We sell hand tools to garages, pipe fitters and school workshops, and our range has no mid-size vise. We need a swivel-base bench vise for sawing, filing, bending and pipe work.

1. Size class 5 in: jaws 127 mm wide, opening at least as far as they are wide.
2. Throat at least 75 mm deep below the top of the jaws.
3. A 200 N pull on the handle gives at least 8 kN of grip at any opening, taken at mid-height of the jaw faces. The grip stays when the hand lets go.
4. Users lean on the handle. The vise must take 25 kN of grip at any opening and stay usable.
5. Holds steel pipe from 13.7 to 73 mm outside diameter lying across the vise, and rod of 2 to 7 mm standing upright.
6. A flat place for light hammering, at least 60 x 40 mm.
7. Turns all the way round and locks by hand, without tools, within 5 degrees of any wanted angle. Locked, it resists 100 N m about the upright axis.
8. Filings and grit must not reach the clamping thread at any opening.
9. Fixes to a flat bench top with M10 bolts from above. The bench runs under the whole base, and the handle hangs over its front edge. The base fits within a 160 mm square.
10. No longer than 350 mm when shut, for the carton.
11. No heavier than 9.5 kg.
12. 20,000 a year.

We have our own machining, presswork, painting and assembly. We buy from sand, investment and die-casting foundries, forges, cold headers, powder-metal firms, rubber and plastics moulders, heat treaters, platers and fastener stockists.

The designer's answer:

**What 25 kN does above the screw**

Work sits above the screw, so every newton of grip also tips the moving jaw. To get a 75 mm throat over a guide of useful size, I put the top of the jaws 107 mm above the screw axis. The 20 mm high jaw faces then have their middle at 97 mm. At 25 kN the tipping moment is 25 kN x 97 mm = 2,425 N m, and this sizes the guide, both necks and the bore.

The guide also rubs as it tips. With 61.5 mm of guide left in the bore at full opening and friction of 0.12, the screw must pull 25 x (1 + 2 x 0.12 x 97/61.5) = 34.5 kN. That is the load for screw, nut and thrust face. Nearly shut, with 136.5 mm of guide in the bore, the same pull gives 29.4 kN, and I rate the vise at that. The bending stresses of slide and necks, given below for 25 kN, then rise by 18 percent.

**One tube as guide and cover**

Two round rods beside an open screw are the simple layout. At 25 mm each they would see 2,425 N m / 3,068 mm³ = 790 MPa, so for the same stress as the tube below they would have to grow to about 32 mm, and the thread would still lie open to filings.

A single tube round the screw does both jobs. It is 44.9 mm outside and 30 mm inside, in 42CrMo4 at 30 HRC, which yields at about 750 MPa. With its keyway the section modulus is about 6,600 mm³, so the stress is 367 MPa. A 38 mm tube with the same bore would reach 736 MPa before any keyway was cut. The throat above the tube is 107 - 22.45 = 84.5 mm.

A round slide can roll, so a key 8 mm wide stands in a keyway on its underside. The keyway is about 3 mm deep and leaves 4.5 mm of wall, so it never opens into the thread.

**A long nut to keep the vise short**

A short nut in the tail needs a screw that still reaches it at full opening. Shut, that screw would stand another 127 mm out behind, and the vise would be about 440 mm long.

Instead the nut is a tube inside the slide, with 34 mm of thread at its front mouth and a head that bears on the tail's end wall. The slide telescopes into the ring-shaped room between nut and bore. The vise is 313.5 mm long when shut. At full opening about 28 mm of thread is still engaged. The nut is turned from continuous-cast ductile iron bar. Its weakest section, at the pin hole, carries 34.5 kN on 300 mm², or 115 MPa. The pin has play, so the head takes the clamping load.

**Screw and handle**

The thread is Tr18x4. Its lead angle is atan(4 / (π x 16)) = 4.5 degrees, against a friction angle of 7 degrees at 0.12, so it holds by itself. The screw is 42CrMo4 at 30 HRC. At its 13.2 mm relief, tension of 252 MPa and torsion of 126 MPa combine to about 333 MPa.

The screw's shoulder pushes the jaw through a hardened washer. A horseshoe collar in a groove pulls the jaw back when the screw is opened.

The handle bar is 13 mm bright C45, unhardened, and 210 mm long between the knobs. Slid to one end, it puts the middle of a knob's 11 mm body 192.5 mm from the axis. At 25 kN wide open it sees about 460 MPa, against a yield near 500 MPa. It should therefore bend soon after the rating, and it is a cheap piece to replace.

**Gripping flat, round and upright work**

Each jaw has a serrated 42CrMo4 insert, hardened to 50 HRC, on a machined ledge. Two upright notches in it take small rods. Below it a toothed V in hardened sintered steel sits in a pocket, whose ends take the pipe's torque. The V's centre is 67 mm above the axis, so a 73 mm pipe clears the slide by 8 mm.

**Locking the swivel by hand**

A hand puts about 100 N on a small bar 45 mm from a lock nut's axis. That draws an M10 bolt up with roughly 4.5 N m / (0.2 x 10 mm) = 2.25 kN, of which about 1.4 kN reaches the base's lip. Two plain friction pads would hold only some 35 N m.

Pointed teeth with 45 degree flanks hold 2 x 1.4 kN x 52 mm = 145 N m before friction is counted. The base has 120 notches under its lip, which gives steps of 3 degrees. One turn of each nut drops its pad 1.5 mm and frees it. The bars can't pass the barrel, so they are slid through after each half-turn.

**Castings and the rest at 20,000 a year**

- Body and moving jaw are sand-cast in EN-GJS-700-2 ductile iron, on their sides, parted on the middle plane. They have 1.2 degrees of draft, and 2.5 mm of stock on the body's foot, bore and anvil and on the moving jaw's hub faces. A core forms the body's bore, which is then finished to 45 mm.
- The base is an open sand-cast ring with four lugs on the diagonals. Its teeth are milled so that the crests come out sharp.
- Slide, nut, guide key and lock nuts are turned. The screw's head is upset before turning.
- Lock pads and pipe jaws are pressed and sintered, since their teeth have no undercut along the pressing direction. The pipe jaws' screw holes are drilled afterwards.
- Knobs and lock bars are cold-headed. Collar, tail cap and aluminium nameplate are pressed from sheet. The bumpers are moulded NBR, stretched on the bar.
- Bought: cap screws, collar screws, carriage bolts, dowels, spring pin, thrust washer and drive rivets.

**Order of assembly**

1. Press the guide key into the body. Fit the nut from the rear, pin it and press on the tail cap. Add insert, pipe jaw and nameplate.
2. Press the slide into the moving jaw with its keyway square to the insert's ledge. Ream both together and press in two dowels from below. Add insert and pipe jaw.
3. Grease the slide and push it into the body.
4. Run in the screw with its washer and collar, and screw the collar to the jaw.
5. Pass the handle through, then add bumpers and knobs.
6. Set the body on the base. Fit pads and bolts from below and lock nuts with their bars from above.

**Check against the brief**

The lighter castings, the slide's catch and the wiper asked for below are not yet in the model that follows, and all three hold up its release.

1. Jaws and opening: met, 127 mm each.
2. Throat: met, 84.5 mm.
3. Grip at 200 N: to be tested. The torque is 200 N x 192.5 mm = 38.5 N m, which gives 12.5 kN at the screw. Slide friction leaves 12.5/1.17 = 10.7 kN nearly shut and 12.5/1.38 = 9.1 kN fully open. The price is paid for a short slide, and with a 166 mm handle bar only 7.0 kN would be left there. The sum rests on the guessed friction of 0.12, so the grip has to be measured on a greased vise. Holding without a hand: met at friction of 0.12.
4. 25 kN: to be tested. The main sections hold, with the moving jaw's neck at about 200 MPa. The mouths of bore and socket and the roots of the pipe jaws' bosses may yield locally.
5. Pipe and rod: met. The V's grip from about 11 mm up to 73 mm, and the notches take 1.7 to 8.5 mm, though rod of 3.4 to 4.2 mm bears on the small notch's edges, not its flanks.
6. Hammering flat: met, 76 mm long and at least 49 mm wide.
7. Swivel: met for full rotation, 3 degree steps and locking without tools. Holding torque is to be tested; the sum gives 145 N m.
8. Filings and grit: to be tested. The slide covers the thread at any opening up to 127 mm, but there is no seal, only a greased fit with 0.1 mm of play, and the keyway is open at the bore's mouth as far as the key, whose tip leaves a gap of 0.5 mm to the keyway's floor. A wiper for that mouth, which also fills the keyway, has to be worked out.
9. Bench: met, with four 12 mm holes, a base about 140 mm square and the handle about 80 mm in front of it.
10. Length: met, 313.5 mm.
11. Mass: missed, at about 11.1 kg. Most of it is in the castings, whose sections I kept for the 25 kN. About 2 kg must come off them: 1.6 kg to reach the limit, the rest for the catch and for castings that come out heavy. Foot and base, which the grip doesn't load, weigh only some 2 kg together, so necks and barrel must give most of it, and what they can spare has to be worked out against the 25 kN.
12. Volume: the processes suit 20,000 a year.

Two more weak spots remain. There is no opening stop: about 30 mm past full opening the screw leaves the nut, which also lets the jaw out for greasing. A pull can then drop the jaw on someone's foot, so the slide needs a catch that keeps it in the bore once the screw is out, until released by hand. Its place and form have to be worked out: it may act only after the screw has left the nut, because an earlier stop would let the handle push the nut out against its 3 mm pin. And with the handle swivelled over the bench, the bar must be slid up and worked in part turns, because the axis is only 67 mm above the top.

design.py (build123d, millimetres) builds the pieces and their assembly, and ends with product, the parts list, where each made piece names the folder of its shop programs. Its other words: bodies: what moves as one, the first standing still; joins: how the copies of a body hold; joints: a tree, each at 0 in the pose drawn; after: joints that move first; holds_by: the pair that keeps a setting, or hand, or load; stops: copies that meet at the end of a range; couples: gears, screws, belts and cables; order: each copy with the way it comes from, and how far; show: about six seconds of the product at work; stands: false if it is held, hung or bolted down; mounted: what a wall, door or bench holds; comes_out: pulls right out; edge: stands at a table's edge; yearly: how many are made in a year; spec: the ratings, loads, sizes and flows of such a product; lead: screwed in along its way. Part 1 of 2:

FILE: design.py
"""Swivel-base bench vise with a round slide and 127 mm jaws."""
import functools
import math

from build123d import *


# x runs along the screw from the plane where the jaws meet; heights are taken from the screw's axis
AXIS_Z = 67  # above the bench
OPENING = 127
DRAFT = 1.2  # degrees; body and moving jaw part at y = 0
LEAN = math.tan(math.radians(DRAFT))
STOCK = 2.5  # on cast faces that are machined
BLEND, EDGE = 4, 2  # inside and outside radii of the castings

# Jaw inserts
JAW_W, JAW_TOP, INSERT_T, INSERT_H = 127, 107, 9.5, 20
VEES = [(-48, 3), (-55.5, 1.2)]  # upright notches for small rounds: y, depth
SERRATION_PITCH, SERRATION_DEPTH = 4, 0.4
INSERT_SCREWS, INSERT_HOLE, INSERT_COUNTERBORE, INSERT_SCREW_SEAT = (-35, 35), 6.6, 11, 6.5  # for ISO 4762 M6
INSERT_Z = JAW_TOP - INSERT_H / 2

# The upright of both jaws
LEDGE_X, LEDGE_Z, LIP_Z, THROAT_Z = 4, JAW_TOP - INSERT_H, 82, 74
HORN_W, HORN_Z, HORN_TOP = 125, 81.5, 105.5
NECK_W, NECK_X, NECK_ROUND, FLARE_R = 42, 17, 10, 42
BODY_BACK = ((17, 104.5), (24, 102), (30, 96.5), (36, 87), (42.5, 74), (49.5, 59), (55, 43), (60, 24), (64, 5))
JAW_BACK = ((17, 104.5), (24, 102.5), (30.5, 97), (36, 87), (41, 74), (46, 59), (51.5, 43), (57.5, 24), (62, 5))

# Pipe jaws, and the bosses that carry them
BOSS_W, BOSS_Z, BOSS_BACK, JAW_BOSS_X = 30, 52, (14, 62), 10.5
NOTCH_R, NOTCH_Z = 2.5, 46.5
PIPE_W, PIPE_Z0, PIPE_Z, PIPE_VEE_H, PIPE_STEM_X, PIPE_TIP_X, PIPE_ROOT_X, PIPE_STEPS = 20, 36, 67, 23, 5, 0.5, 6, 4
POCKET_X, POCKET_R, POCKET_PLAY = 16, 3, 0.2  # the pocket's ends take a pipe's torque
POCKET_W, POCKET_Z0, POCKET_Z1 = PIPE_W + 2 * POCKET_PLAY, PIPE_Z0 - POCKET_PLAY, PIPE_Z + PIPE_VEE_H / 2 + POCKET_PLAY
PIPE_SCREW_Z, PIPE_HOLE, PIPE_COUNTERBORE, PIPE_SCREW_SEAT = 45, 5.5, 10, 10.5  # for ISO 4762 M5
SEAT_HOLE_L, SEAT_THREAD_L = 12, 10.5  # tapped holes behind inserts and pipe jaws

# Body
BODY_X, BARREL_R, TAIL_START, TAIL_R, TAIL_X, TAIL_ROUND = 7, 31, 145, 26.5, 209, 8
ANVIL_X0, ANVIL_X1, ANVIL_W0, ANVIL_W1, ANVIL_Z, RIB_Z = 66, 142, 53, 49, 42.5, 33
FOOT_X, FOOT_R, FOOT_SLOPE, SEAT_Z, SHELF_Z, WAIST_W, SCOOP_R = 71.5, 58.5, 13, -41.5, -29.5, 48, 7
PAD_L, PAD_H, PAD_Y, PAD_Z, PAD_R = 78, 35, 33.5, 1, 5
PLATE_L, PLATE_H, PLATE_T, PLATE_ROUND, PLATE_Y = 69, 28.5, 0.5, 1, 32
RIVET_PITCH, PLATE_HOLE = 64, 2.3
RIVET_HOLE_L = 6
BORE_D, BORE_CHAMFER = 45, 1
BORE_END, CHAMBER_D, CHAMBER_END, CORE_PRINT = 144.5, 46, 198.5, 25  # the bore runs out into a machined chamber
SPIGOT_D, SPIGOT_H = 99.7, 5
GUIDE_W, GUIDE_H = 24.2, 4.5  # a slot across the spigot keeps both lock pads square

# Moving jaw
HUB_R, HUB_X, NOSE_START, NOSE_R, NOSE_X = BARREL_R, 3.5, 22, 26, 62.5
SOCKET_D, SOCKET_X, THRUST_D, THRUST_X, JOURNAL_D = 44, 50, 29, 56.5, 20

# Slide and guide key
SLIDE_D, SLIDE_SEAT_D, SLIDE_BORE, SLIDE_END = BORE_D - 0.1, SOCKET_D + 0.06, 30, CHAMBER_END - 1  # bore and length
# Two dowels in the keyway's plane pin the slide to the jaw. The upper one goes in through the lower one's hole, and shares the clamping moment
DOWEL_X, DOWEL_Z, UPPER_D, UPPER_L, LOWER_D, LOWER_L = 37, 13, 10, 20, 12, 16
DOWEL_TIGHT, REAM_STOCK, DOWEL_END = 0.02, 0.3, DOWEL_Z + UPPER_L + 1  # m6 pins in P7 holes
KEY_X, KEY_HOLE, KEY_HEAD_D, KEY_HEAD_T = 38, 20, 24, 2  # it still guides the slide when the screw leaves the nut
KEY_D, KEY_W, KEY_TONGUE = KEY_HOLE + 0.05, 8, 3
KEYWAY_W, KEYWAY_Z, KEYWAY_X, KEYWAY_LEAD, KEYWAY_FLARE = KEY_W + 0.1, -19.5, KEY_X - 12, 3, 1
KEY_L = KEYWAY_Z - 0.5 - SEAT_Z + SPIGOT_H

# Lead screw, ISO 2904 Tr18x4
THREAD_D, THREAD_CORE, LEAD, THREAD_FLAT, FLANK = 18, 13.5, 4, 1.4, 15
THREAD_X0, THREAD_X1, RELIEF_L = -8, 160, 8
HEAD_D, HEAD_X, GROOVE_D, SHOULDER_D, END_PLAY = 30, -95.5, 23, 28, 0.4  # groove and shoulder
WASHER_D, WASHER_T = 28, 2  # DIN 988 S 20 x 28 x 2
COLLAR_D, COLLAR_T, COLLAR_LEG, COLLAR_SLOT, COLLAR_PCD = 52, 2.5, 10, GROOVE_D + 0.6, 39
COLLAR_SCREWS = [(0, COLLAR_PCD / 2), (COLLAR_PCD / 2, 0), (-COLLAR_PCD / 2, 0)]
COLLAR_HOLE, COLLAR_ROUND, COLLAR_EDGE = 4.5, 1.5, 1
COLLAR_HOLE_L, COLLAR_THREAD_L = 9, 7

# Nut and tail cap
NUT_D, NUT_BORE, NUT_THREAD_L, NUT_MINOR, NUT_MAJOR = 28, 19, 34, 14, 18.5
NUT_X0, NUT_SEAT_X, NUT_HOLE, NUT_SEAT_D = 0, 207.5, 28.5, 37
NUT_HEAD_D, NUT_RIM_L, NUT_HEAD_L = 34, 3.5, 7
NUT_PIN_X, NUT_PIN_D, NUT_PIN_L = (CHAMBER_END + NUT_SEAT_X) / 2, 3, 50  # ISO 8752, right through the tail's end wall, 1.5 d from both its faces
NUT_PIN_HOLE = NUT_PIN_D + 0.5  # with play, so that the head and not the pin bears the clamping force
CAP_X, CAP_BORE, CAP_T, CAP_WALL, CAP_H, CAP_ROUND = NUT_SEAT_X + 0.5, NUT_HEAD_D - 0.1, 1, 4.5, 10, 3

# Handle
HANDLE_X, HANDLE_D, HANDLE_HOLE, HANDLE_SINK_D, HANDLE_L = -81.5, 13, 13.8, 17.5, 210
HANDLE_SHIFT, HANDLE_TILT = -7, -4.5
KNOB_D, KNOB_L, KNOB_TIP_D, KNOB_CHAMFER, DOME_D, DOME_H = 19, 11, 13, 0.6, 12, 3
STUD_D, STUD_PITCH, STUD_L, STUD_CORE, STUD_RELIEF = 10, 1, 7, 8.6, 2  # M10x1
KNOB_THREAD_L, KNOB_DRILL_L = 8.5, 10
BUMPER_D, BUMPER_L, BUMPER_BORE = 21, 8, HANDLE_D - 0.6

# Base: heights from the bench
BASE_H, BASE_R, BASE_BORE = AXIS_Z + SEAT_Z, 64.5, 100
LUG_ROOT, LUG_ROOT_W, LUG_ROOT_Z, LUG_R, LUG_TIP_W, LUG_TIP_Z, LUG_ROUND = 48, 64, 28, 89, 23, 10, 8
BOLT_R, BOLT_HOLE, BOLT_SEAT_D, BOLT_SEAT_Z, BOLT_SEAT_ROUND = 78.5, 12, 28, 12.5, 3  # for M10 bench bolts
LIP_T, LIP_R, SKIRT_R = 6, 55.5, 59.5
TEETH, TOOTH_DEPTH, TOOTH_R = 120, 1.5, 53.4  # 90 degree notches, wider than their pitch, so that they meet in sharp crests
SWIVEL = 360 / TEETH

# Swivel locks, M10
LOCK_Y, LOCK_D, LOCK_PITCH, LOCK_HOLE, LOCK_SEAT_D = 43.5, 10, 1.5, 10.5, 16
LOCK_SEAT_Z = SHELF_Z - 1  # spot-faced into the cast shelf
LOCK_NUT_D, LOCK_NUT_H, LOCK_CHAMFER, LOCK_THREAD_L, LOCK_DRILL_L, LOCK_BAR_Z = 14, 22, 0.5, 13.5, 16, 17
LOCK_BAR_D, LOCK_BAR_L, LOCK_BAR_HOLE, LOCK_END_D, LOCK_END_L = 6, 58, 6.2, 7.6, 2
LOCK_SINK_D = 8.2  # the bar's end sinks into the nut to pass the nameplate
SHOE_T, SHOE_R, SHOE_Y, SHOE_L = 11.5, 54.5, 26, 42  # a slack bolt's head stands on the bench before the tongue leaves its slot
SHOE_TEETH, SHOE_TIP_R, SHOE_GAP = 7, 0.25, 0.3  # pointed teeth for every second notch; the gap under the lip leaves room for dirt
TONGUE_W, TONGUE_END, TONGUE_DROP, HEEL_W = GUIDE_W - 0.2, 46, 0.8, 4
LOCK_BOLT_L, LOCK_SQUARE = 40, 11  # DIN 603 M10

UP = (Align.CENTER, Align.CENTER, Align.MIN)
DOWN = (Align.CENTER, Align.CENTER, Align.MAX)


def near(edges, test):
    """The edges whose middle passes the test."""
    return [e for e in edges if test(e @ 0.5)]


def trim(at, way):
    """Ends a casting at a face that is drafted to both sides of the parting."""
    for side in (LEAN, -LEAN):
        split(bisect_by=Plane(at, z_dir=Vector(way) + Vector(0, side, 0)), keep=Keep.BOTTOM)


def bore(d, depth, plane, spots=((0, 0),)):
    """Flat-bottomed holes from a plane, along its normal."""
    with Locations(plane), Locations(*spots):
        Cylinder(d / 2, depth, align=UP, mode=Mode.SUBTRACT)


def drilled(d, depth, plane, spots=((0, 0),), thread=None, point=140):
    """Blind holes that end in the drill's point; thread is (size, length)."""
    bore(d, depth, plane, spots)
    with Locations(plane.offset(depth)), Locations(*spots):
        Cone(d / 2, 0, d / 2 / math.tan(math.radians(point / 2)), align=UP, mode=Mode.SUBTRACT)
    if thread:
        bore(*thread, plane, spots)


def turned(*points):
    """Revolves an outline of (radius, z) about z."""
    with BuildSketch(Plane.XZ) as section:
        Polygon(*points, align=None)
    revolve(section.sketch, Axis.Z)


def neck(outline):
    """The upright of either jaw: it flares from a neck narrower than the barrel into the horn that backs the insert."""
    wide = HORN_W / 2 + 12
    with BuildPart() as part:
        for y in (0, wide + 1):
            s = y * LEAN
            with BuildSketch(Plane.XZ.offset(-y)):
                with BuildLine():
                    back = Spline((LEDGE_X + s, HORN_TOP - s), *[(x - s, z - s) for x, z in outline])
                    Polyline(back @ 1, (NECK_X + s, 0), (NECK_X + s, THROAT_Z + s), (LEDGE_X + s, LIP_Z + s), back @ 0)
                make_face()
        loft(ruled=True)
        with BuildSketch(Plane.YZ):
            with BuildLine():
                root, tip = (NECK_W / 2, 6), (wide, HORN_Z + 0.5)
                FilletPolyline(root, (NECK_W / 2, HORN_Z - 1.5), tip, radius=FLARE_R)
                Polyline(tip, (wide, JAW_TOP), (0, JAW_TOP), (0, root[1]), root)
            make_face()
        extrude(amount=100, both=True, mode=Mode.INTERSECT)
        for radius, x0, x1 in (NECK_ROUND, 30, 70), (EDGE, 0, 20):
            flank = near(part.edges(), lambda p: x0 < p.X < x1 and NECK_W / 2 - 1 < p.Y < wide - 1 and 10 < p.Z < LIP_Z + 1)
            fillet([e for e in flank if abs((e % 0.5).X) < 0.9], radius)
        split(bisect_by=Plane.XZ.offset(-HORN_W / 2))
        fillet(near(part.edges(), lambda p: p.Y > HORN_W / 2 - 0.01 and p.X > INSERT_T), 1)
        mirror(about=Plane.XZ)
    return part.part


def boss(x):
    """The block that carries a pipe jaw, its face at x."""
    with BuildPart() as part:
        with BuildSketch(Plane.XZ):
            Polygon((x, 10), (NECK_X + 5, 10), (NECK_X + 5, LIP_Z), (BOSS_BACK[0], LIP_Z), BOSS_BACK, (x, BOSS_Z), align=None)
        extrude(amount=BOSS_W / 2)
        draft(part.faces().filter_by(Axis.Y, reverse=True), Plane.XZ, DRAFT)
        mirror(about=Plane.XZ)
    return part.part


def cut_jaw_seats():
    """Ledge for the insert and pocket for the pipe jaw, with their tapped holes."""
    with Locations((INSERT_T, 0, LEDGE_Z)):
        Box(INSERT_T, JAW_W, 2 * INSERT_H, align=(Align.MAX, Align.CENTER, Align.MIN), mode=Mode.SUBTRACT)
    with BuildSketch(Plane.YZ.offset(POCKET_X)) as pocket:
        with Locations((0, (POCKET_Z0 + POCKET_Z1) / 2)):
            Rectangle(POCKET_W, POCKET_Z1 - POCKET_Z0)
            with GridLocations(POCKET_W - 2 * POCKET_R, POCKET_Z1 - POCKET_Z0, 2, 2):
                Circle(POCKET_R)  # corner reliefs
    extrude(pocket.sketch, -POCKET_X, mode=Mode.SUBTRACT)
    drilled(5, SEAT_HOLE_L, Plane.YZ.offset(INSERT_T), [(y, INSERT_Z) for y in INSERT_SCREWS], thread=(6, SEAT_THREAD_L))
    drilled(4.2, SEAT_HOLE_L, Plane.YZ.offset(POCKET_X), [(0, PIPE_SCREW_Z)], thread=(5, SEAT_THREAD_L))


def foot():
    """A cone under the barrel, scooped to a shelf on each side for the lock nuts."""
    below, high, out = 10, 30, FOOT_R + 10
    slope, shelf = math.tan(math.radians(FOOT_SLOPE)), lambda y: (y, SHELF_Z + 0.5 + (LOCK_Y - y) * LEAN)
    with BuildPart() as part:
        with Locations((FOOT_X, 0, SEAT_Z - below)):
            Cone(FOOT_R + below * slope, FOOT_R - high * slope, high + below, align=UP, rotation=(0, 0, 180))
        with BuildSketch(Plane.YZ):
            with BuildLine():
                FilletPolyline((WAIST_W / 2, 0), shelf(WAIST_W / 2), shelf(out), radius=SCOOP_R)
                Polyline(shelf(out), (out, 0), (WAIST_W / 2, 0))
            make_face()
            mirror(about=Plane.YZ)
        extrude(amount=2 * FOOT_X, mode=Mode.SUBTRACT)
        fillet(near(part.edges(Select.NEW), lambda p: p.Z < SEAT_Z + high - 1), EDGE)
        trim((0, 0, SEAT_Z - SPIGOT_H - STOCK), (0, 0, -1))
    return part.part


def neck_and_rib():
    """A rib runs from the fixed jaw's neck along the top of the barrel, and bears the anvil."""
    x0, x1, step = NECK_X + 15, ANVIL_X1 - 0.5, ANVIL_X0 + 5
    with BuildPart() as part:
        with BuildSketch(Plane.XZ):
            Polygon((x0, 8), (x1, 8), (x1, RIB_Z + 3), (step, RIB_Z + 3), (step, RIB_Z + 1), (x0, RIB_Z + 1), align=None)
        extrude(amount=ANVIL_W1 / 2, both=True, taper=DRAFT)
        with BuildSketch():
            side = [(x0, NECK_W / 2), (ANVIL_X0 + 10, NECK_W / 2), (ANVIL_X1, ANVIL_W1 / 2 - 0.7)]
            Polygon(*[(x, -y) for x, y in side], *side[::-1], align=None)
        extrude(amount=ANVIL_Z, mode=Mode.INTERSECT)
        fillet(near(part.edges(), lambda p: abs(p.Y) > NECK_W / 2 - 0.1 and (p.X > x1 - 1 or p.X < ANVIL_X0 and p.Z > RIB_Z)), EDGE)
        add(neck(BODY_BACK))
        fillet(near(part.edges(Select.NEW), lambda p: abs(p.Z - RIB_Z) < 3 and p.X > x0 + 5), BLEND)
    return part.part


def anvil():
    crown = ANVIL_W0 / 2 * LEAN
    side = [(ANVIL_X0 - crown, 0), (ANVIL_X0, ANVIL_W0 / 2), (ANVIL_X1, ANVIL_W1 / 2), (ANVIL_X1 + crown, 0)]
    with BuildPart() as part:
        with BuildSketch(Plane.XY.offset(RIB_Z - 1)):
            Polygon(*[(x, -y) for x, y in side], *side[2:0:-1], align=None)
            fillet([v for v in vertices() if abs(v.Y) > 1], EDGE)
        extrude(amount=20)
        trim((0, 0, RIB_Z - crown), (0, 0, -1))
        trim((0, 0, ANVIL_Z + STOCK), (0, 0, 1))
    return part.part


@functools.cache
def body_casting():
    """The body as it is cast, less its core."""
    with BuildPart() as body:
        with BuildSketch(Plane.XZ):
            with BuildLine():
                barrel = Line((0, BARREL_R), (TAIL_START, BARREL_R))
                tail = TangentArc(barrel @ 1, (TAIL_X, TAIL_R), tangent=(1, 0))
                Polyline(tail @ 1, (TAIL_X + TAIL_R * 2 * LEAN, 0), (0, 0), barrel @ 0)
            make_face()
            fillet(vertices().sort_by_distance((TAIL_X, TAIL_R))[0], TAIL_ROUND)
        revolve(axis=Axis.X)
        for feature, radius in (foot(), BLEND), (neck_and_rib(), BLEND), (boss(BODY_X - 1), EDGE):
            add(feature)
            fillet(body.edges(Select.NEW), radius)
        with BuildSketch(Plane.XY.offset(SEAT_Z)):  # the barrel's front face
            Polygon((-1, -40), (BODY_X + 40 * LEAN, -40), (BODY_X, 0), (BODY_X + 40 * LEAN, 40), (-1, 40), align=None)
        extrude(amount=BOSS_BACK[1] - SEAT_Z, mode=Mode.SUBTRACT)
        fillet(near(body.edges(), lambda p: p.X < BODY_X + 1 and p.Z < 0 and abs(p.Y) > 1), 1.5)
        with BuildSketch(Plane.XZ.offset(PAD_Y)):  # pad for the nameplate
            with Locations((FOOT_X, PAD_Z)):
                RectangleRounded(PAD_L, PAD_H, PAD_R)
        extrude(amount=-15, taper=-3)
        fillet(body.edges(Select.NEW), 2.5)
        fillet(near(body.edges(), lambda p: abs(p.Y + PAD_Y) < 0.01 and abs(p.Z - PAD_Z) < PAD_H / 2 + 1), 1.5)
        with BuildSketch(Plane.XZ.offset(PLATE_Y)):
            with Locations((FOOT_X, PAD_Z)):
                RectangleRounded(PLATE_L + 1.5, PLATE_H + 1.5, 1.5)
        extrude(amount=3, taper=-10, mode=Mode.SUBTRACT)
        add(anvil())
        fillet(near(body.edges(Select.NEW), lambda p: p.X < ANVIL_X0), EDGE)
    return body.part


def body_core():
    """The sand core, with a print at each end."""
    front, rear, wall = BORE_D / 2 - STOCK, NUT_HOLE / 2 - 2, CHAMBER_END - STOCK
    with BuildPart() as core:
        with BuildSketch(Plane.XZ):
            Polygon((-CORE_PRINT, 0), (TAIL_X + CORE_PRINT, 0), (TAIL_X + CORE_PRINT, rear), (wall, rear), (wall, front), (-CORE_PRINT, front), align=None)
            fillet(vertices().sort_by_distance((wall, front))[0], 3)
        revolve(axis=Axis.X)
    return core.part


@functools.cache
def make_body():
    under = Plane.XY.offset(SEAT_Z - SPIGOT_H)
    locks = [(FOOT_X, y) for y in (-LOCK_Y, LOCK_Y)]
    with BuildPart() as body:
        add(body_casting())
        split(bisect_by=under)
        with BuildSketch(under):
            with Locations((FOOT_X, 0)):
                Circle(FOOT_R + 5)
                Circle(SPIGOT_D / 2, mode=Mode.SUBTRACT)
        extrude(amount=SPIGOT_H, mode=Mode.SUBTRACT)
        with Locations(under), Locations((FOOT_X, 0)):
            Box(GUIDE_W, 2 * FOOT_R, GUIDE_H, align=UP, mode=Mode.SUBTRACT)
        with Locations(((ANVIL_X0 + ANVIL_X1) / 2, 0, ANVIL_Z)):
            Box(ANVIL_X1 - ANVIL_X0 + 4, ANVIL_W0 + 4, 2 * STOCK, align=UP, mode=Mode.SUBTRACT)
        cut_jaw_seats()
        with Locations((BODY_X, 0, NOTCH_Z)):
            Cylinder(NOTCH_R, BOSS_W + 2, rotation=(90, 0, 0), mode=Mode.SUBTRACT)
        add(body_core(), mode=Mode.SUBTRACT)
        bore(BORE_D, BORE_END, Plane.YZ)
        bore(CHAMBER_D, CHAMBER_END - BORE_END, Plane.YZ.offset(BORE_END))
        with Locations(Plane.YZ.offset(BODY_X - 1)):
            Cone(BORE_D / 2 + BORE_CHAMFER + 1, BORE_D / 2, BORE_CHAMFER + 1, align=UP, mode=Mode.SUBTRACT)
        bore(NUT_HOLE, TAIL_X, Plane.YZ)
        bore(NUT_SEAT_D, 30, Plane.YZ.offset(NUT_SEAT_X))
        bore(KEY_HOLE, SPIGOT_H - SEAT_Z, under, [(KEY_X, 0)])
        bore(NUT_PIN_D, 2 * BARREL_R, Plane.XY.offset(-BARREL_R), [(NUT_PIN_X, 0)])
        bore(LOCK_HOLE, 20, under, locks)
        bore(LOCK_SEAT_D, 4, Plane.XY.offset(LOCK_SEAT_Z), locks)
        drilled(2, RIVET_HOLE_L, Plane((FOOT_X, -PLATE_Y, PAD_Z), (1, 0, 0), (0, 1, 0)), [(-RIVET_PITCH / 2, 0), (RIVET_PITCH / 2, 0)])
    return body.part


@functools.cache
def jaw_casting():
    """The moving jaw as it is cast, less its core; its nose points to +x."""
    with BuildPart() as jaw:
        with BuildSketch(Plane.XZ):
            with BuildLine():
                hub = Line((HUB_X - STOCK - 0.5, HUB_R), (NOSE_START, HUB_R))
                nose = TangentArc(hub @ 1, (NOSE_X + 8, NOSE_R - 2), tangent=(1, 0))
                Polyline(nose @ 1, (NOSE_X + 8, 0), ((hub @ 0).X, 0), hub @ 0)
            make_face()
            fillet(vertices().sort_by_distance(hub @ 0)[0], 5.5)
        revolve(axis=Axis.X)
        trim((HUB_X - STOCK, 0, 0), (-1, 0, 0))
        for feature, radius in (neck(JAW_BACK), BLEND), (boss(JAW_BOSS_X), EDGE):
            add(feature)
            fillet(jaw.edges(Select.NEW), radius)
        trim((NOSE_X + STOCK, 0, 0), (1, 0, 0))
    return jaw.part

@functools.cache
def make_moving_jaw():
    nose = Plane((NOSE_X, 0, 0), (0, -1, 0), (-1, 0, 0))
    with BuildPart() as jaw:
        add(jaw_casting())
        split(bisect_by=nose)
        bore(2 * HUB_R + 2, 10, Plane.YZ.offset(HUB_X - 10))
        cut_jaw_seats()
        bore(SOCKET_D, SOCKET_X, Plane.YZ)
        bore(JOURNAL_D, NOSE_X, Plane.YZ)
        bore(THRUST_D, NOSE_X - THRUST_X, nose)
        drilled(3.3, COLLAR_HOLE_L, nose, COLLAR_SCREWS, thread=(4, COLLAR_THREAD_L))
        drilled(UPPER_D - REAM_STOCK, DOWEL_END + 1, Plane.XY, [(DOWEL_X, 0)])
        bore(UPPER_D - DOWEL_TIGHT, DOWEL_END, Plane.XY, [(DOWEL_X, 0)])
        bore(LOWER_D - DOWEL_TIGHT, HUB_R, Plane.YX, [(0, DOWEL_X)])
    return jaw.part

@functools.cache
def base_casting():
    """The base as it is cast, without its hollow: a skirt with four lugs."""
    with BuildPart() as lug:
        with BuildSketch(Plane.XY.offset(-STOCK)):
            Polygon((LUG_ROOT, -LUG_ROOT_W / 2), (LUG_R, -LUG_TIP_W / 2), (LUG_R, LUG_TIP_W / 2), (LUG_ROOT, LUG_ROOT_W / 2), align=None)
            fillet(vertices().group_by(Axis.X)[-1], LUG_ROUND)
        extrude(amount=BASE_H + 5, taper=DRAFT)
        with BuildSketch(Plane.YZ):  # its top slopes down from the skirt
            Polygon((0, -STOCK), (LUG_R + 5, -STOCK), (LUG_R + 5, LUG_TIP_Z), (LUG_ROOT - 5, LUG_ROOT_Z), (0, LUG_ROOT_Z), align=None)
        revolve(axis=Axis.Z, mode=Mode.INTERSECT)
        fillet(near(lug.faces().sort_by(Axis.Z)[-1].edges(), lambda p: p.X > LUG_ROOT + 2), 1.5)
    with BuildPart() as base:
        with BuildSketch(Plane.XZ):
            with BuildLine():
                skirt = SagittaArc((BASE_R, -STOCK), (FOOT_R - 0.7, BASE_H + STOCK), -0.8)
                Polyline(skirt @ 1, (0, BASE_H + STOCK), (0, -STOCK), skirt @ 0)
            make_face()
        revolve(axis=Axis.Z)
        with PolarLocations(0, 4, 45):
            add(lug.part)
        fillet(near(base.edges(Select.NEW), lambda p: p.Z > 0), 3)
    return base.part


def base_core():
    """The room inside the ring, with a print below it."""
    lip, opening, top = BASE_H - LIP_T - STOCK, BASE_BORE / 2 - STOCK, BASE_H + STOCK
    with BuildPart() as core:
        with BuildSketch(Plane.XZ):
            Polygon((0, -CORE_PRINT), (18, -CORE_PRINT), (20, -STOCK), (SKIRT_R, -STOCK), (LIP_R + 1, lip), (opening + 0.3, lip), (opening, top), (0, top), align=None)
            fillet(vertices().sort_by_distance((LIP_R + 1, lip))[0], 3)
        revolve(axis=Axis.Z)
    return core.part


BENCH_BOLTS = [(x * BOLT_R / math.sqrt(2), y * BOLT_R / math.sqrt(2)) for x, y in ((1, 1), (-1, 1), (-1, -1), (1, -1))]


@functools.cache
def make_base():
    with BuildPart() as notch:  # between two teeth under the lip
        with BuildSketch(Plane.YZ.offset(TOOTH_R)):
            Polygon((-TOOTH_DEPTH, 0), (TOOTH_DEPTH, 0), (0, TOOTH_DEPTH), align=None)
        extrude(amount=BASE_BORE / 2 - 1 - TOOTH_R)
        with Locations((TOOTH_R, 0)):
            Cone(TOOTH_DEPTH, 0, TOOTH_DEPTH, arc_size=180, align=None, rotation=(0, 0, -90))
    with BuildPart() as seat:  # for a bench bolt's washer
        Cylinder(BOLT_SEAT_D / 2, BASE_H, align=UP)
        fillet(seat.edges().sort_by(Axis.Z)[0], BOLT_SEAT_ROUND)
    with BuildPart() as base:
        add(base_casting())
        add(base_core(), mode=Mode.SUBTRACT)
        split(bisect_by=Plane.XY)
        split(bisect_by=Plane.XY.offset(BASE_H), keep=Keep.BOTTOM)
        bore(BASE_BORE, BASE_H, Plane.XY)
        bore(2 * LIP_R, BASE_H - LIP_T, Plane.XY)
        bore(BOLT_HOLE, BASE_H, Plane.XY, BENCH_BOLTS)
        with Locations((0, 0, BOLT_SEAT_Z)), Locations(*BENCH_BOLTS):
            add(seat.part, mode=Mode.SUBTRACT)
        with Locations((0, 0, BASE_H - LIP_T)), PolarLocations(0, TEETH):
            add(notch.part, mode=Mode.SUBTRACT)
    return base.part


def make_slide():
    """Along z, as the screw and the nut; the keyway lies on the +x side."""
    seat, r, inner = SLIDE_SEAT_D / 2, SLIDE_D / 2, SLIDE_BORE / 2
    with BuildPart() as slide:
        turned((inner, -SOCKET_X), (seat - 0.7, -SOCKET_X), (seat, 2 - SOCKET_X), (seat, -HUB_X), (r, 1 - HUB_X),
               (r, SLIDE_END - 1), (r - 1, SLIDE_END), (inner, SLIDE_END))
        with BuildSketch(Plane.YZ.offset(-KEYWAY_Z)):
            with Locations((0, (KEYWAY_X + SLIDE_END) / 2)):
                SlotCenterToCenter(SLIDE_END - KEYWAY_X, KEYWAY_W, rotation=90)
            with Locations((0, SLIDE_END)):  # a lead-in for the key
                Trapezoid(KEYWAY_W + 2 * KEYWAY_FLARE, KEYWAY_LEAD, math.degrees(math.atan2(KEYWAY_LEAD, KEYWAY_FLARE)), rotation=180, align=(Align.CENTER, Align.MIN))
        extrude(amount=5, mode=Mode.SUBTRACT)
        bore(UPPER_D - DOWEL_TIGHT, r, Plane.ZY, [(-DOWEL_X, 0)])
        bore(LOWER_D - DOWEL_TIGHT, r, Plane.YZ, [(0, -DOWEL_X)])
    return slide.part


def make_guide_key():
    """A stud that is pressed up through the foot to its head; its tongue stands in the keyway."""
    r, head, shank = KEY_D / 2, KEY_HEAD_D / 2, KEY_L - KEY_TONGUE
    with BuildPart() as key:
        turned((0, -KEY_HEAD_T), (head, -KEY_HEAD_T), (head, 0), (r, 0), (r, shank - 1.5), (r - 0.4, shank), (r - 0.4, KEY_L), (0, KEY_L))
        with Locations((0, 0, shank)), GridLocations(0, KEY_W + r, 1, 2):
            Box(KEY_D, r, KEY_TONGUE, align=UP, mode=Mode.SUBTRACT)
    return key.part


def cut_thread(root, past, z0, z1):
    """A trapezoidal groove, THREAD_FLAT wide at the radius root and open toward the radius past."""
    mouth = THREAD_FLAT / 2 + abs(past - root) * math.tan(math.radians(FLANK))
    with BuildPart(mode=Mode.PRIVATE) as groove:
        with BuildLine():
            Helix(LEAD, LEAD, root)
        with BuildSketch(Plane.XZ):
            Polygon((root, -THREAD_FLAT / 2), (past, -mouth), (past, mouth), (root, THREAD_FLAT / 2), align=None)
        sweep(is_frenet=True)
    with Locations(*[(0, 0, z) for z in range(z0, z1, LEAD)]):
        add(groove.part, mode=Mode.SUBTRACT)


GROOVE_X0, GROOVE_X1, SHOULDER_X = -NOSE_X - COLLAR_T - END_PLAY, -NOSE_X + END_PLAY, -THRUST_X - WASHER_T


def screw_outline():
    """(radius, z) from the head's face to the tip."""
    head, journal, core = HEAD_D / 2, JOURNAL_D / 2 - 0.15, THREAD_CORE / 2 - 0.15
    relief, rise = THREAD_X0 - RELIEF_L, THREAD_D / 2 - core
    return [(head - 0.7, HEAD_X), (head, HEAD_X + 0.7), (head, GROOVE_X0), (GROOVE_D / 2, GROOVE_X0), (GROOVE_D / 2, GROOVE_X1),
            (SHOULDER_D / 2, GROOVE_X1), (SHOULDER_D / 2, SHOULDER_X), (journal, SHOULDER_X), (journal, relief - 4), (core, relief),
            (core, THREAD_X0), (THREAD_D / 2, THREAD_X0 + 6), (THREAD_D / 2, THREAD_X1 - rise), (core, THREAD_X1)]


def make_lead_screw():
    with BuildPart() as screw:
        turned((0, HEAD_X), *screw_outline(), (0, THREAD_X1))
        cut_thread(THREAD_CORE / 2, THREAD_D / 2 + 0.3, THREAD_X0 - LEAD, THREAD_X1 + LEAD)
        with Locations((0, 0, HANDLE_X)), Locations(*[side.offset(HEAD_D / 2) for side in (Plane.XZ, Plane.ZX)]):
            CounterSinkHole(HANDLE_HOLE / 2, HANDLE_SINK_D / 2, HEAD_D / 2 + 1, 90)
    return screw.part


def make_nut():
    """A tube, threaded at its mouth; its head bears on the tail's end wall. The pin hole runs along x."""
    r, head, end, clear = NUT_D / 2, NUT_HEAD_D / 2, NUT_SEAT_X + NUT_HEAD_L, NUT_BORE / 2
    with BuildPart() as nut:
        turned((clear, NUT_X0), (r - 1, NUT_X0), (r, NUT_X0 + 1), (r, NUT_SEAT_X), (head, NUT_SEAT_X), (head, NUT_SEAT_X + NUT_RIM_L),
               (clear + 1, end), (clear, end), (clear, NUT_X0 + NUT_THREAD_L + 1), (NUT_MINOR / 2, NUT_X0 + NUT_THREAD_L), (NUT_MINOR / 2, NUT_X0 + 2.5))
        cut_thread(NUT_MAJOR / 2, NUT_MINOR / 2 - 0.3, NUT_X0 - LEAD - LEAD // 2, NUT_X0 + NUT_THREAD_L + LEAD)
        with Locations((0, 0, NUT_PIN_X)):
            Cylinder(NUT_PIN_HOLE / 2, NUT_D + 2, rotation=(0, 90, 0), mode=Mode.SUBTRACT)
    return nut.part


def cap_dome():
    """The outside of the tail cap, its rim on z = 0."""
    r = CAP_BORE / 2 + CAP_T
    with BuildPart() as dome:
        with BuildSketch(Plane.XZ):
            with BuildLine():
                crown = TangentArc((0, CAP_H), (r, CAP_WALL), tangent=(1, 0))
                Polyline(crown @ 1, (r, 0), (0, 0), crown @ 0)
            make_face()
            fillet(vertices().sort_by_distance(crown @ 1)[0], CAP_ROUND)
        revolve(axis=Axis.Z)
    return dome.part


def make_tail_cap():
    """A drawn dome that is pressed over the nut's head, and comes out with the nut."""
    with BuildPart() as cap:
        add(cap_dome())
        offset(amount=-CAP_T, openings=cap.faces().sort_by(Axis.Z)[0])
    return cap.part


def make_collar():
    """A horseshoe that lies in the screw's groove; the slot opens downward."""
    with BuildPart() as collar:
        with BuildSketch():
            Circle(COLLAR_D / 2)
            with Locations((0, -COLLAR_D / 2)):
                SlotCenterToCenter(COLLAR_D, COLLAR_SLOT, rotation=90, mode=Mode.SUBTRACT)
            split(bisect_by=Plane.XZ.offset(COLLAR_LEG), keep=Keep.BOTTOM)
            fillet(vertices().group_by(Axis.Y)[0], COLLAR_ROUND)
            with Locations(*COLLAR_SCREWS):
                Circle(COLLAR_HOLE / 2, mode=Mode.SUBTRACT)
        extrude(amount=COLLAR_T)
        with BuildPart(mode=Mode.INTERSECT) as rim:
            Cylinder(COLLAR_D / 2, COLLAR_T, align=UP)
            fillet(rim.edges().sort_by(Axis.Z)[-1], COLLAR_EDGE)
    return collar.part


def make_handle():
    """A bar with a threaded stud at each end."""
    shoulder, end, stud, core = HANDLE_L / 2, HANDLE_L / 2 + STUD_L, STUD_D / 2, STUD_CORE / 2
    with BuildPart() as handle:
        turned((0, 0), (HANDLE_D / 2, 0), (HANDLE_D / 2, shoulder), (core, shoulder), (core, shoulder + STUD_RELIEF), (stud, shoulder + STUD_RELIEF),
               (stud, end - stud + core), (core, end), (0, end))
        mirror(about=Plane.XY)
    return handle.part


def knob_section():
    with BuildSketch() as section:
        with BuildLine():
            side = Polyline((0, KNOB_L + DOME_H), (0, 0), (KNOB_D / 2 - KNOB_CHAMFER, 0), (KNOB_D / 2, KNOB_CHAMFER), (KNOB_D / 2, 4))
            step = Line((KNOB_TIP_D / 2, KNOB_L), (DOME_D / 2, KNOB_L))
            TangentArc(side @ 1, step @ 0, tangent=(0, 1))
            TangentArc(side @ 0, step @ 1, tangent=(1, 0))
        make_face()
    return section.sketch


def make_knob():
    with BuildPart() as knob:
        revolve(Plane.XZ * knob_section(), Axis.Z)
        drilled(STUD_D - STUD_PITCH, KNOB_DRILL_L, Plane.XY, thread=(STUD_D, KNOB_THREAD_L), point=118)
    return knob.part


def make_bumper():
    with BuildPart() as bumper:
        Cylinder(BUMPER_D / 2, BUMPER_L)
        fillet(bumper.edges().filter_by(GeomType.CIRCLE), 1.5)
        Hole(BUMPER_BORE / 2)
    return bumper.part


SERRATIONS = range(-72, 73, SERRATION_PITCH)  # where the grooves cross the insert's middle line


def make_insert():
    """Its gripping face lies at x = 0."""
    with BuildPart() as insert:
        Box(INSERT_T, JAW_W, INSERT_H, align=(Align.MIN, Align.CENTER, Align.CENTER))
        for angle in (45, -45):
            with Locations(*[Location((0, y, 0), (angle, 0, 45)) for y in SERRATIONS]):
                Box(SERRATION_DEPTH * math.sqrt(2), SERRATION_DEPTH * math.sqrt(2), 2 * INSERT_H, mode=Mode.SUBTRACT)
        for y, depth in VEES:
            with Locations((0, y, 0)):
                Box(depth * math.sqrt(2), depth * math.sqrt(2), INSERT_H, rotation=(0, 0, 45), mode=Mode.SUBTRACT)
        bore(INSERT_HOLE, INSERT_T, Plane.YZ, [(y, 0) for y in INSERT_SCREWS])
        bore(INSERT_COUNTERBORE, INSERT_SCREW_SEAT, Plane.YZ, [(y, 0) for y in INSERT_SCREWS])
    return insert.part


def pipe_jaw_blank():
    """A stem under a stepped V, in the place that it has on the body."""
    dx, dz = (PIPE_ROOT_X - PIPE_TIP_X) / PIPE_STEPS, (PIPE_VEE_H / 2 - 1) / PIPE_STEPS
    flank = [(PIPE_ROOT_X - (k + j) * dx, (k + 1) * dz - 1 + j) for k in range(PIPE_STEPS) for j in (0, 1)] + [(PIPE_TIP_X, PIPE_VEE_H / 2)]
    with BuildPart() as jaw:
        with BuildSketch(Plane.XZ):
            Polygon(*[(x, PIPE_Z + z) for x, z in flank], (POCKET_X, PIPE_Z + PIPE_VEE_H / 2), (POCKET_X, PIPE_Z0), (PIPE_STEM_X, PIPE_Z0),
                    (PIPE_STEM_X, PIPE_Z - PIPE_VEE_H / 2 - 4), *[(x, PIPE_Z - z) for x, z in flank[::-1]], align=None)
            fillet(vertices(), 0.4)
        extrude(amount=PIPE_W / 2, both=True)
    return jaw.part


def make_pipe_jaw():
    with BuildPart() as jaw:
        add(pipe_jaw_blank())
        bore(PIPE_HOLE, POCKET_X, Plane.YZ, [(0, PIPE_SCREW_Z)])
        bore(PIPE_COUNTERBORE, PIPE_SCREW_SEAT, Plane.YZ, [(0, PIPE_SCREW_Z)])
    return jaw.part


def shoe_outline():
    with BuildSketch() as outline:
        Circle(SHOE_R)
        with Locations((0, SHOE_Y)):
            Rectangle(SHOE_L, SHOE_R, align=(Align.CENTER, Align.MIN), mode=Mode.INTERSECT)
        fillet(vertices(), 3)
    return outline.sketch


def make_lock_pad():
    """Drawn about the swivel's axis, z = 0 under the base's lip. Its tongue stands in the spigot's slot and bears there with its heel."""
    step, half, inner = 2 * 360 / TEETH, TOOTH_DEPTH + SHOE_GAP, BASE_BORE / 2
    heel, slope = LIP_T - SPIGOT_H + GUIDE_H, half * math.tan(math.radians(10))
    with BuildPart() as tooth:
        with BuildSketch(Plane.YZ):
            Polygon((-half, -SHOE_GAP), (half, -SHOE_GAP), (0, TOOTH_DEPTH), align=None)
            fillet(vertices().sort_by(Axis.Y)[-1], SHOE_TIP_R)
        extrude(amount=SHOE_R)
        with BuildSketch(Plane.XZ):  # its ends are drafted
            Polygon((inner - slope, -SHOE_GAP), (TOOTH_R + slope, -SHOE_GAP), (TOOTH_R, TOOTH_DEPTH), (inner, TOOTH_DEPTH), align=None)
        extrude(amount=2 * half, both=True, mode=Mode.INTERSECT)
    with BuildPart() as pad:
        extrude(Plane.XY.offset(-SHOE_GAP) * shoe_outline(), -SHOE_T)
        with BuildSketch(Plane.YZ):
            Polygon((SHOE_Y, -SHOE_GAP), (TONGUE_END, -SHOE_GAP), (TONGUE_END, heel - TONGUE_DROP), (SHOE_Y + HEEL_W, heel), (SHOE_Y, heel), align=None)
        extrude(amount=TONGUE_W / 2, both=True)
        with PolarLocations(0, SHOE_TEETH, 90 - step * (SHOE_TEETH - 1) / 2, step * SHOE_TEETH):
            add(tooth.part)
        with BuildSketch():
            with Locations((0, LOCK_Y)):
                RectangleRounded(LOCK_SQUARE, LOCK_SQUARE, 0.5)
        extrude(amount=2 * SHOE_T, both=True, mode=Mode.SUBTRACT)
    return pad.part


def make_lock_nut():
    with BuildPart() as nut:
        Cylinder(LOCK_NUT_D / 2, LOCK_NUT_H, align=UP)
        chamfer(nut.edges().filter_by(GeomType.CIRCLE), LOCK_CHAMFER)
        drilled(LOCK_D - LOCK_PITCH, LOCK_DRILL_L, Plane.XY, thread=(LOCK_D, LOCK_THREAD_L))
        with Locations((0, 0, LOCK_BAR_Z)), Locations(*[side.offset(LOCK_NUT_D / 2) for side in (Plane.YZ, Plane.ZY)]):
            CounterSinkHole(LOCK_BAR_HOLE / 2, LOCK_SINK_D / 2, LOCK_NUT_D / 2 + 1, 90)
    return nut.part


def make_lock_bar():
    r, head, end = LOCK_BAR_D / 2, LOCK_END_D / 2, LOCK_BAR_L / 2
    with BuildPart() as bar:
        turned((0, 0), (r, 0), (r, end), (head, end + head - r), (head, end + LOCK_END_L), (0, end + LOCK_END_L))
        fillet(bar.edges().sort_by(Axis.Z)[-1], 0.6)
        mirror(about=Plane.XY)
    return bar.part


def make_nameplate():
    with BuildPart() as plate:
        with BuildSketch():
            RectangleRounded(PLATE_L, PLATE_H, PLATE_ROUND)
            with GridLocations(RIVET_PITCH, 0, 2, 1):
                Circle(PLATE_HOLE / 2, mode=Mode.SUBTRACT)
        extrude(amount=PLATE_T)
    return plate.part


# Bought parts
def make_cap_screw(d, length, head, socket):
    with BuildPart() as screw:
        Cylinder(head / 2, d, align=UP)
        Cylinder(d / 2, length, align=DOWN)
        chamfer([screw.edges().sort_by(Axis.Z)[k] for k in (0, -1)], d / 10)
        with BuildSketch(Plane.XY.offset(d)):
            RegularPolygon(socket / 2, 6, major_radius=False)
        extrude(amount=-0.55 * d, mode=Mode.SUBTRACT)
    return screw.part


def make_collar_screw():
    with BuildPart() as screw:
        Cylinder(4, 3.1, align=UP)
        fillet(screw.edges().sort_by(Axis.Z)[-1], 2)
        Cylinder(2, 8, align=DOWN)
        with BuildSketch(Plane.XY.offset(3.1)):
            Rectangle(4.4, 1)
            Rectangle(1, 4.4)
        extrude(amount=-2, mode=Mode.SUBTRACT)
    return screw.part


def make_lock_bolt():
    with BuildPart() as bolt:
        with BuildSketch(Plane.XZ):
            with BuildLine():
                dome = TangentArc((0, 5), (12, 0), tangent=(1, 0))
                Polyline(dome @ 1, (0, 0), dome @ 0)
            make_face()
        revolve(axis=Axis.Z)
        Box(LOCK_D, LOCK_D, 6, align=DOWN)
        Cylinder(LOCK_D / 2, LOCK_BOLT_L, align=DOWN)
        chamfer(bolt.edges().sort_by(Axis.Z)[0], 0.9)
    return bolt.part


def make_spring_pin(d, length, taper):
    with BuildPart() as pin:
        Cylinder(d / 2, length, align=DOWN)
        chamfer(pin.edges().filter_by(GeomType.CIRCLE), taper, 0.1 * d)
        Hole(0.3 * d)
        Box(0.12 * d, d, length, align=(Align.CENTER, Align.MAX, Align.MAX), mode=Mode.SUBTRACT)
    return pin.part


def make_dowel(d, length):
    with BuildPart() as dowel:
        Cylinder((d + 0.01) / 2, length, align=UP)  # m6
        chamfer(dowel.edges().filter_by(GeomType.CIRCLE), 0.6)
    return dowel.part


def make_drive_rivet():
    with BuildPart() as rivet:
        with BuildSketch(Plane.XZ):
            with BuildLine():
                dome = TangentArc((0, 1.2), (1.75, 0), tangent=(1, 0))
                Polyline(dome @ 1, (1, 0), (1, -4.4), (0.75, -5), (0, -5), dome @ 0)
            make_face()
        revolve(axis=Axis.Z)
    return rivet.part


def make_thrust_washer():
    with BuildPart() as washer:
        Cylinder(WASHER_D / 2, WASHER_T, align=UP)
        Hole(JOURNAL_D / 2)
    return washer.part


FIXED = Pos(0, 0, AXIS_Z)
MOVING = FIXED * Rot(0, 0, 180)
ALONG = FIXED * Rot(0, 90, 0)  # a piece's z along the screw
SCREW = ALONG * Rot(0, 0, HANDLE_TILT)
HANDLE = SCREW * Pos(0, HANDLE_SHIFT, HANDLE_X) * Rot(90, 0, 0)
NOSE = Location(Plane((-NOSE_X, 0, AXIS_Z), (0, -1, 0), (-1, 0, 0)))
PLATE = FIXED * Pos(FOOT_X, -PLATE_Y, PAD_Z) * Rot(90, 0, 0)
LOCKS = [Pos(FOOT_X, 0, 0) * Rot(0, 0, a) for a in (180, 0)]  # one on each side

HANDLE_ENDS = [HANDLE, HANDLE * Rot(180, 0, 0)]
FACING = Rot(0, -90, 0)  # a screw's head toward the other jaw

if __name__ == "__main__":
    insert, pipe_jaw, knob, bumper, collar_screw, rivet = make_insert(), make_pipe_jaw(), make_knob(), make_bumper(), make_collar_screw(), make_drive_rivet()
    pad, bolt, lock_nut, lock_bar = make_lock_pad(), make_lock_bolt(), make_lock_nut(), make_lock_bar()
    insert_screw, pipe_screw = make_cap_screw(6, 12, 10, 5), make_cap_screw(5, 14, 8.5, 4)
    assembly = Compound(children=[
        Pos(FOOT_X, 0, 0) * Rot(0, 0, SWIVEL) * make_base(),  # Base-1
        FIXED * make_body(),  # Body-1
        MOVING * make_moving_jaw(),  # Moving jaw-1
        ALONG * make_slide(),  # Slide-1
        MOVING * Pos(DOWEL_X, 0, DOWEL_Z) * make_dowel(UPPER_D, UPPER_L),  # Upper dowel-1
        MOVING * Pos(DOWEL_X, 0, -DOWEL_Z - LOWER_L) * make_dowel(LOWER_D, LOWER_L),  # Lower dowel-1
        FIXED * Pos(KEY_X, 0, SEAT_Z - SPIGOT_H) * make_guide_key(),  # Guide key-1
        ALONG * make_nut(),  # Nut-1
        FIXED * Pos(NUT_PIN_X, 0, NUT_PIN_L / 2) * make_spring_pin(NUT_PIN_D, NUT_PIN_L, 0.7),  # Nut pin-1
        ALONG * Pos(0, 0, CAP_X) * make_tail_cap(),  # Tail cap-1
        SCREW * make_lead_screw(),  # Lead screw-1
        ALONG * Pos(0, 0, SHOULDER_X) * make_thrust_washer(),  # Thrust washer-1
        NOSE * make_collar(),  # Collar-1
        *[NOSE * Pos(x, y, COLLAR_T) * collar_screw for x, y in COLLAR_SCREWS],  # Collar screw
        HANDLE * make_handle(),  # Handle-1
        *[end * Pos(0, 0, HANDLE_L / 2) * knob for end in HANDLE_ENDS],  # Knob
        *[end * Pos(0, 0, (HANDLE_L - BUMPER_L) / 2) * bumper for end in HANDLE_ENDS],  # Bumper
        *[FIXED * Pos(0, 0, INSERT_Z) * Rot(0, a, 0) * insert for a in (0, 180)],  # Jaw insert
        *[jaw * Pos(INSERT_SCREW_SEAT, y, INSERT_Z) * FACING * insert_screw for jaw in (FIXED, MOVING) for y in INSERT_SCREWS],  # Insert screw
        *[jaw * pipe_jaw for jaw in (FIXED, MOVING)],  # Pipe jaw
        *[jaw * Pos(PIPE_SCREW_SEAT, 0, PIPE_SCREW_Z) * FACING * pipe_screw for jaw in (FIXED, MOVING)],  # Pipe jaw screw
        *[lock * Pos(0, 0, BASE_H - LIP_T) * pad for lock in LOCKS],  # Lock pad
        *[lock * Pos(0, LOCK_Y, BASE_H - LIP_T - SHOE_GAP - SHOE_T) * Rot(180, 0, 0) * bolt for lock in LOCKS],  # Lock bolt
        *[lock * Pos(0, LOCK_Y, AXIS_Z + LOCK_SEAT_Z) * lock_nut for lock in LOCKS],  # Lock nut
        *[lock * Pos(0, LOCK_Y, AXIS_Z + LOCK_SEAT_Z + LOCK_BAR_Z) * Rot(0, 90, 0) * lock_bar for lock in LOCKS],  # Lock bar
        PLATE * make_nameplate(),  # Nameplate-1
        *[PLATE * Pos(x * RIVET_PITCH / 2, 0, PLATE_T) * rivet for x in (-1, 1)],  # Drive rivet
    ])

PAINT = "#96959c paint"  # the anvil's top and the fitting faces are masked and stay bare
HANDLE_TRAVEL = HANDLE_L / 2 - BUMPER_L - HEAD_D / 2
BAR_TRAVEL = (LOCK_BAR_L - LOCK_NUT_D + LOCK_SINK_D - LOCK_BAR_D) / 2
TURNS = OPENING / LEAD * 360
HANDLE_WAY = [0, math.cos(math.radians(HANDLE_TILT)), math.sin(math.radians(HANDLE_TILT))]
SIDES = [(1, "near", -1), (2, "far", 1)]


def made(name, material, finish, **more):
    return {name: {"folder": name.lower().replace(" ", "_"), "material": material, "finish": finish, **more}}


def threaded(d, pitch, start, end, male=False):
    return {"male": male, "d": d, "pitch": pitch, "from": [0, 0, start], "to": [0, 0, end]}


product = {
    "name": "Swivel-base bench vise, 127 mm",
    "yearly": 20000,
    "pieces": {
        **made("Base", "ductile iron", PAINT),
        **made("Body", "ductile iron", PAINT),  # EN-GJS-700-2
        **made("Moving jaw", "ductile iron", PAINT),  # EN-GJS-700-2
        **made("Slide", "alloy steel 42CrMo4", "steel"),  # as sold, 30 HRC
        **made("Guide key", "steel C45", "steel"),
        **made("Nut", "ductile iron", "cast iron"),  # EN-GJS-500-7
        **made("Tail cap", "steel DC01", PAINT),
        **made("Lead screw", "alloy steel 42CrMo4", "chrome"),  # 30 HRC; only the head is plated
        **made("Collar", "steel DC01", "chrome"),
        **made("Handle", "steel C45", "chrome",  # cold-drawn and not hardened: it bends under excess effort
               threads=[threaded(STUD_D, STUD_PITCH, s * (HANDLE_L / 2 + STUD_RELIEF), s * (HANDLE_L / 2 + STUD_L), male=True) for s in (1, -1)]),
        **made("Knob", "cold-heading steel C10C", "chrome", threads=[threaded(STUD_D, STUD_PITCH, 0, KNOB_THREAD_L)]),
        **made("Bumper", "rubber NBR", "black rubber"),
        **made("Jaw insert", "alloy steel 42CrMo4", "#8b8280 steel"),
        **made("Pipe jaw", "sintered steel", "blackened steel"),
        **made("Lock pad", "sintered steel", "blackened steel"),
        **made("Lock nut", "free-cutting steel 11SMnPb30", "zinc steel", threads=[threaded(LOCK_D, LOCK_PITCH, 0, LOCK_THREAD_L)]),
        **made("Lock bar", "bolt steel 23MnB4", "zinc steel", set=True),
        **made("Nameplate", "aluminium 5052-H32", "aluminium"),
        "Insert screw": {"bought": "ISO4762 M6x12", "finish": "blackened steel"},
        "Pipe jaw screw": {"bought": "ISO4762 M5x14", "finish": "blackened steel"},
        "Collar screw": {"bought": "ISO7045 M4x8", "finish": "chrome"},
        "Lock bolt": {"bought": "carriage bolt M10 x 40, DIN 603, class 4.6, zinc plated", "material": "zinc steel", "finish": "zinc steel", "grams": 31.4,
                      "threads": [threaded(LOCK_D, LOCK_PITCH, -LOCK_BOLT_L, -14, male=True)]},
        "Nut pin": {"bought": "slotted spring pin ISO 8752 3 x 50, heavy duty", "material": "spring steel", "finish": "oiled spring steel", "grams": 1.7},
        "Upper dowel": {"bought": "hardened dowel pin 10 m6 x 20, steel, DIN 6325", "material": "hardened steel, 60 HRC", "finish": "ground steel", "grams": 12.3},
        "Lower dowel": {"bought": "hardened dowel pin 12 m6 x 16, steel, DIN 6325", "material": "hardened steel, 60 HRC", "finish": "ground steel", "grams": 14.2},
        "Thrust washer": {"bought": "supporting ring 20 x 28 x 2, hardened and ground, DIN 988 S", "material": "hardened steel, 44 to 49 HRC", "finish": "steel", "grams": 4.7},
        "Drive rivet": {"bought": "grooved pin 2 x 5, round head, steel, ISO 8746", "material": "mild steel", "finish": "zinc steel", "grams": 0.2},
    },
    "bodies": {
        "base": ["Base-1"],
        "body": ["Body-1", "Guide key-1", "Nut-1", "Nut pin-1", "Tail cap-1", "Jaw insert-1", "Insert screw-1", "Insert screw-2",
                 "Pipe jaw-1", "Pipe jaw screw-1", "Nameplate-1", "Drive rivet-1", "Drive rivet-2"],
        "jaw": ["Moving jaw-1", "Slide-1", "Upper dowel-1", "Lower dowel-1", "Jaw insert-2", "Insert screw-3", "Insert screw-4", "Pipe jaw-2", "Pipe jaw screw-2",
                "Thrust washer-1", "Collar-1", "Collar screw-1", "Collar screw-2", "Collar screw-3"],
        "screw": ["Lead screw-1"],
        "handle": ["Handle-1", "Knob-1", "Knob-2", "Bumper-1", "Bumper-2"],
        **{f"{side} pad": [f"Lock bolt-{n}", f"Lock pad-{n}"] for n, side, _ in SIDES},
        **{f"{side} lock": [f"Lock nut-{n}"] for n, side, _ in SIDES},
        **{f"{side} bar": [f"Lock bar-{n}"] for n, side, _ in SIDES},
    },
    "joins": [
        ["Slide-1", "Moving jaw-1", "press"], ["Tail cap-1", "Nut-1", "press"],
        *[[dowel, copy, "press"] for dowel in ("Upper dowel-1", "Lower dowel-1") for copy in ("Moving jaw-1", "Slide-1")],
        *[[copy, "Body-1", "press"] for copy in ("Guide key-1", "Nut pin-1", "Drive rivet-1", "Drive rivet-2")],
        *[[f"Bumper-{n}", "Handle-1", "press"] for n in (1, 2)],  # stretched over the bar
        *[[f"Lock pad-{n}", f"Lock bolt-{n}", "rests"] for n in (1, 2)],  # on the bolt's head, keyed by its square neck
    ],
    "joints": [
        {"name": "swivel", "type": "hinge", "on": "base", "moves": "body", "at": [FOOT_X, 0, BASE_H], "axis": [0, 0, 1],
         "after": {"near bar": BAR_TRAVEL, "far bar": BAR_TRAVEL, "near lock": 360, "far lock": 360}, "holds_by": ["Lock pad-1", "Base-1"]},
        {"name": "jaw", "type": "slide", "on": "body", "moves": "jaw", "at": [0, 0, AXIS_Z], "axis": [-1, 0, 0], "range": [0, OPENING], "comes_out": True},
        # Unloaded, the screw swings with its handle; once it grips, the friction of thread and washer holds it
        {"name": "screw", "type": "hinge", "on": "jaw", "moves": "screw", "at": [-NOSE_X, 0, AXIS_Z], "axis": [-1, 0, 0], "range": [0, TURNS], "holds_by": "hand"},
        {"name": "handle", "type": "slide", "on": "screw", "moves": "handle", "at": [HANDLE_X, 0, AXIS_Z], "axis": HANDLE_WAY,
         "range": [-HANDLE_TRAVEL - HANDLE_SHIFT, HANDLE_TRAVEL - HANDLE_SHIFT], "holds_by": "hand"},
        # A lock nut goes on turning until it comes off, with its bar slid through after each half-turn; one whole turn frees the teeth
        *[joint for n, side, s in SIDES for at in [[FOOT_X, s * LOCK_Y, AXIS_Z + LOCK_SEAT_Z + LOCK_BAR_Z]] for joint in (
            {"name": f"{side} lock", "type": "hinge", "on": "body", "moves": f"{side} lock", "at": at, "axis": [0, 0, 1], "range": [0, 360], "after": {f"{side} bar": BAR_TRAVEL}},
            {"name": f"{side} bar", "type": "slide", "on": f"{side} lock", "moves": f"{side} bar", "at": at, "axis": [s, 0, 0], "range": [-BAR_TRAVEL, BAR_TRAVEL]},
            {"name": f"{side} pad", "type": "slide", "on": "body", "moves": f"{side} pad", "at": at, "axis": [0, 0, -1], "range": [0, LOCK_PITCH]})],
    ],
    "couples": [
        {"follows": "jaw", "drive": "screw", "ratio": LEAD / 360, "between": ["Nut-1", "Lead screw-1"]},
        *[{"follows": f"{side} pad", "drive": f"{side} lock", "ratio": LOCK_PITCH / 360, "between": [f"Lock bolt-{n}", f"Lock nut-{n}"]} for n, side, _ in SIDES],
    ],
    "stops": [{"joint": "jaw", "at": 0, "between": ["Jaw insert-2", "Jaw insert-1"]}],
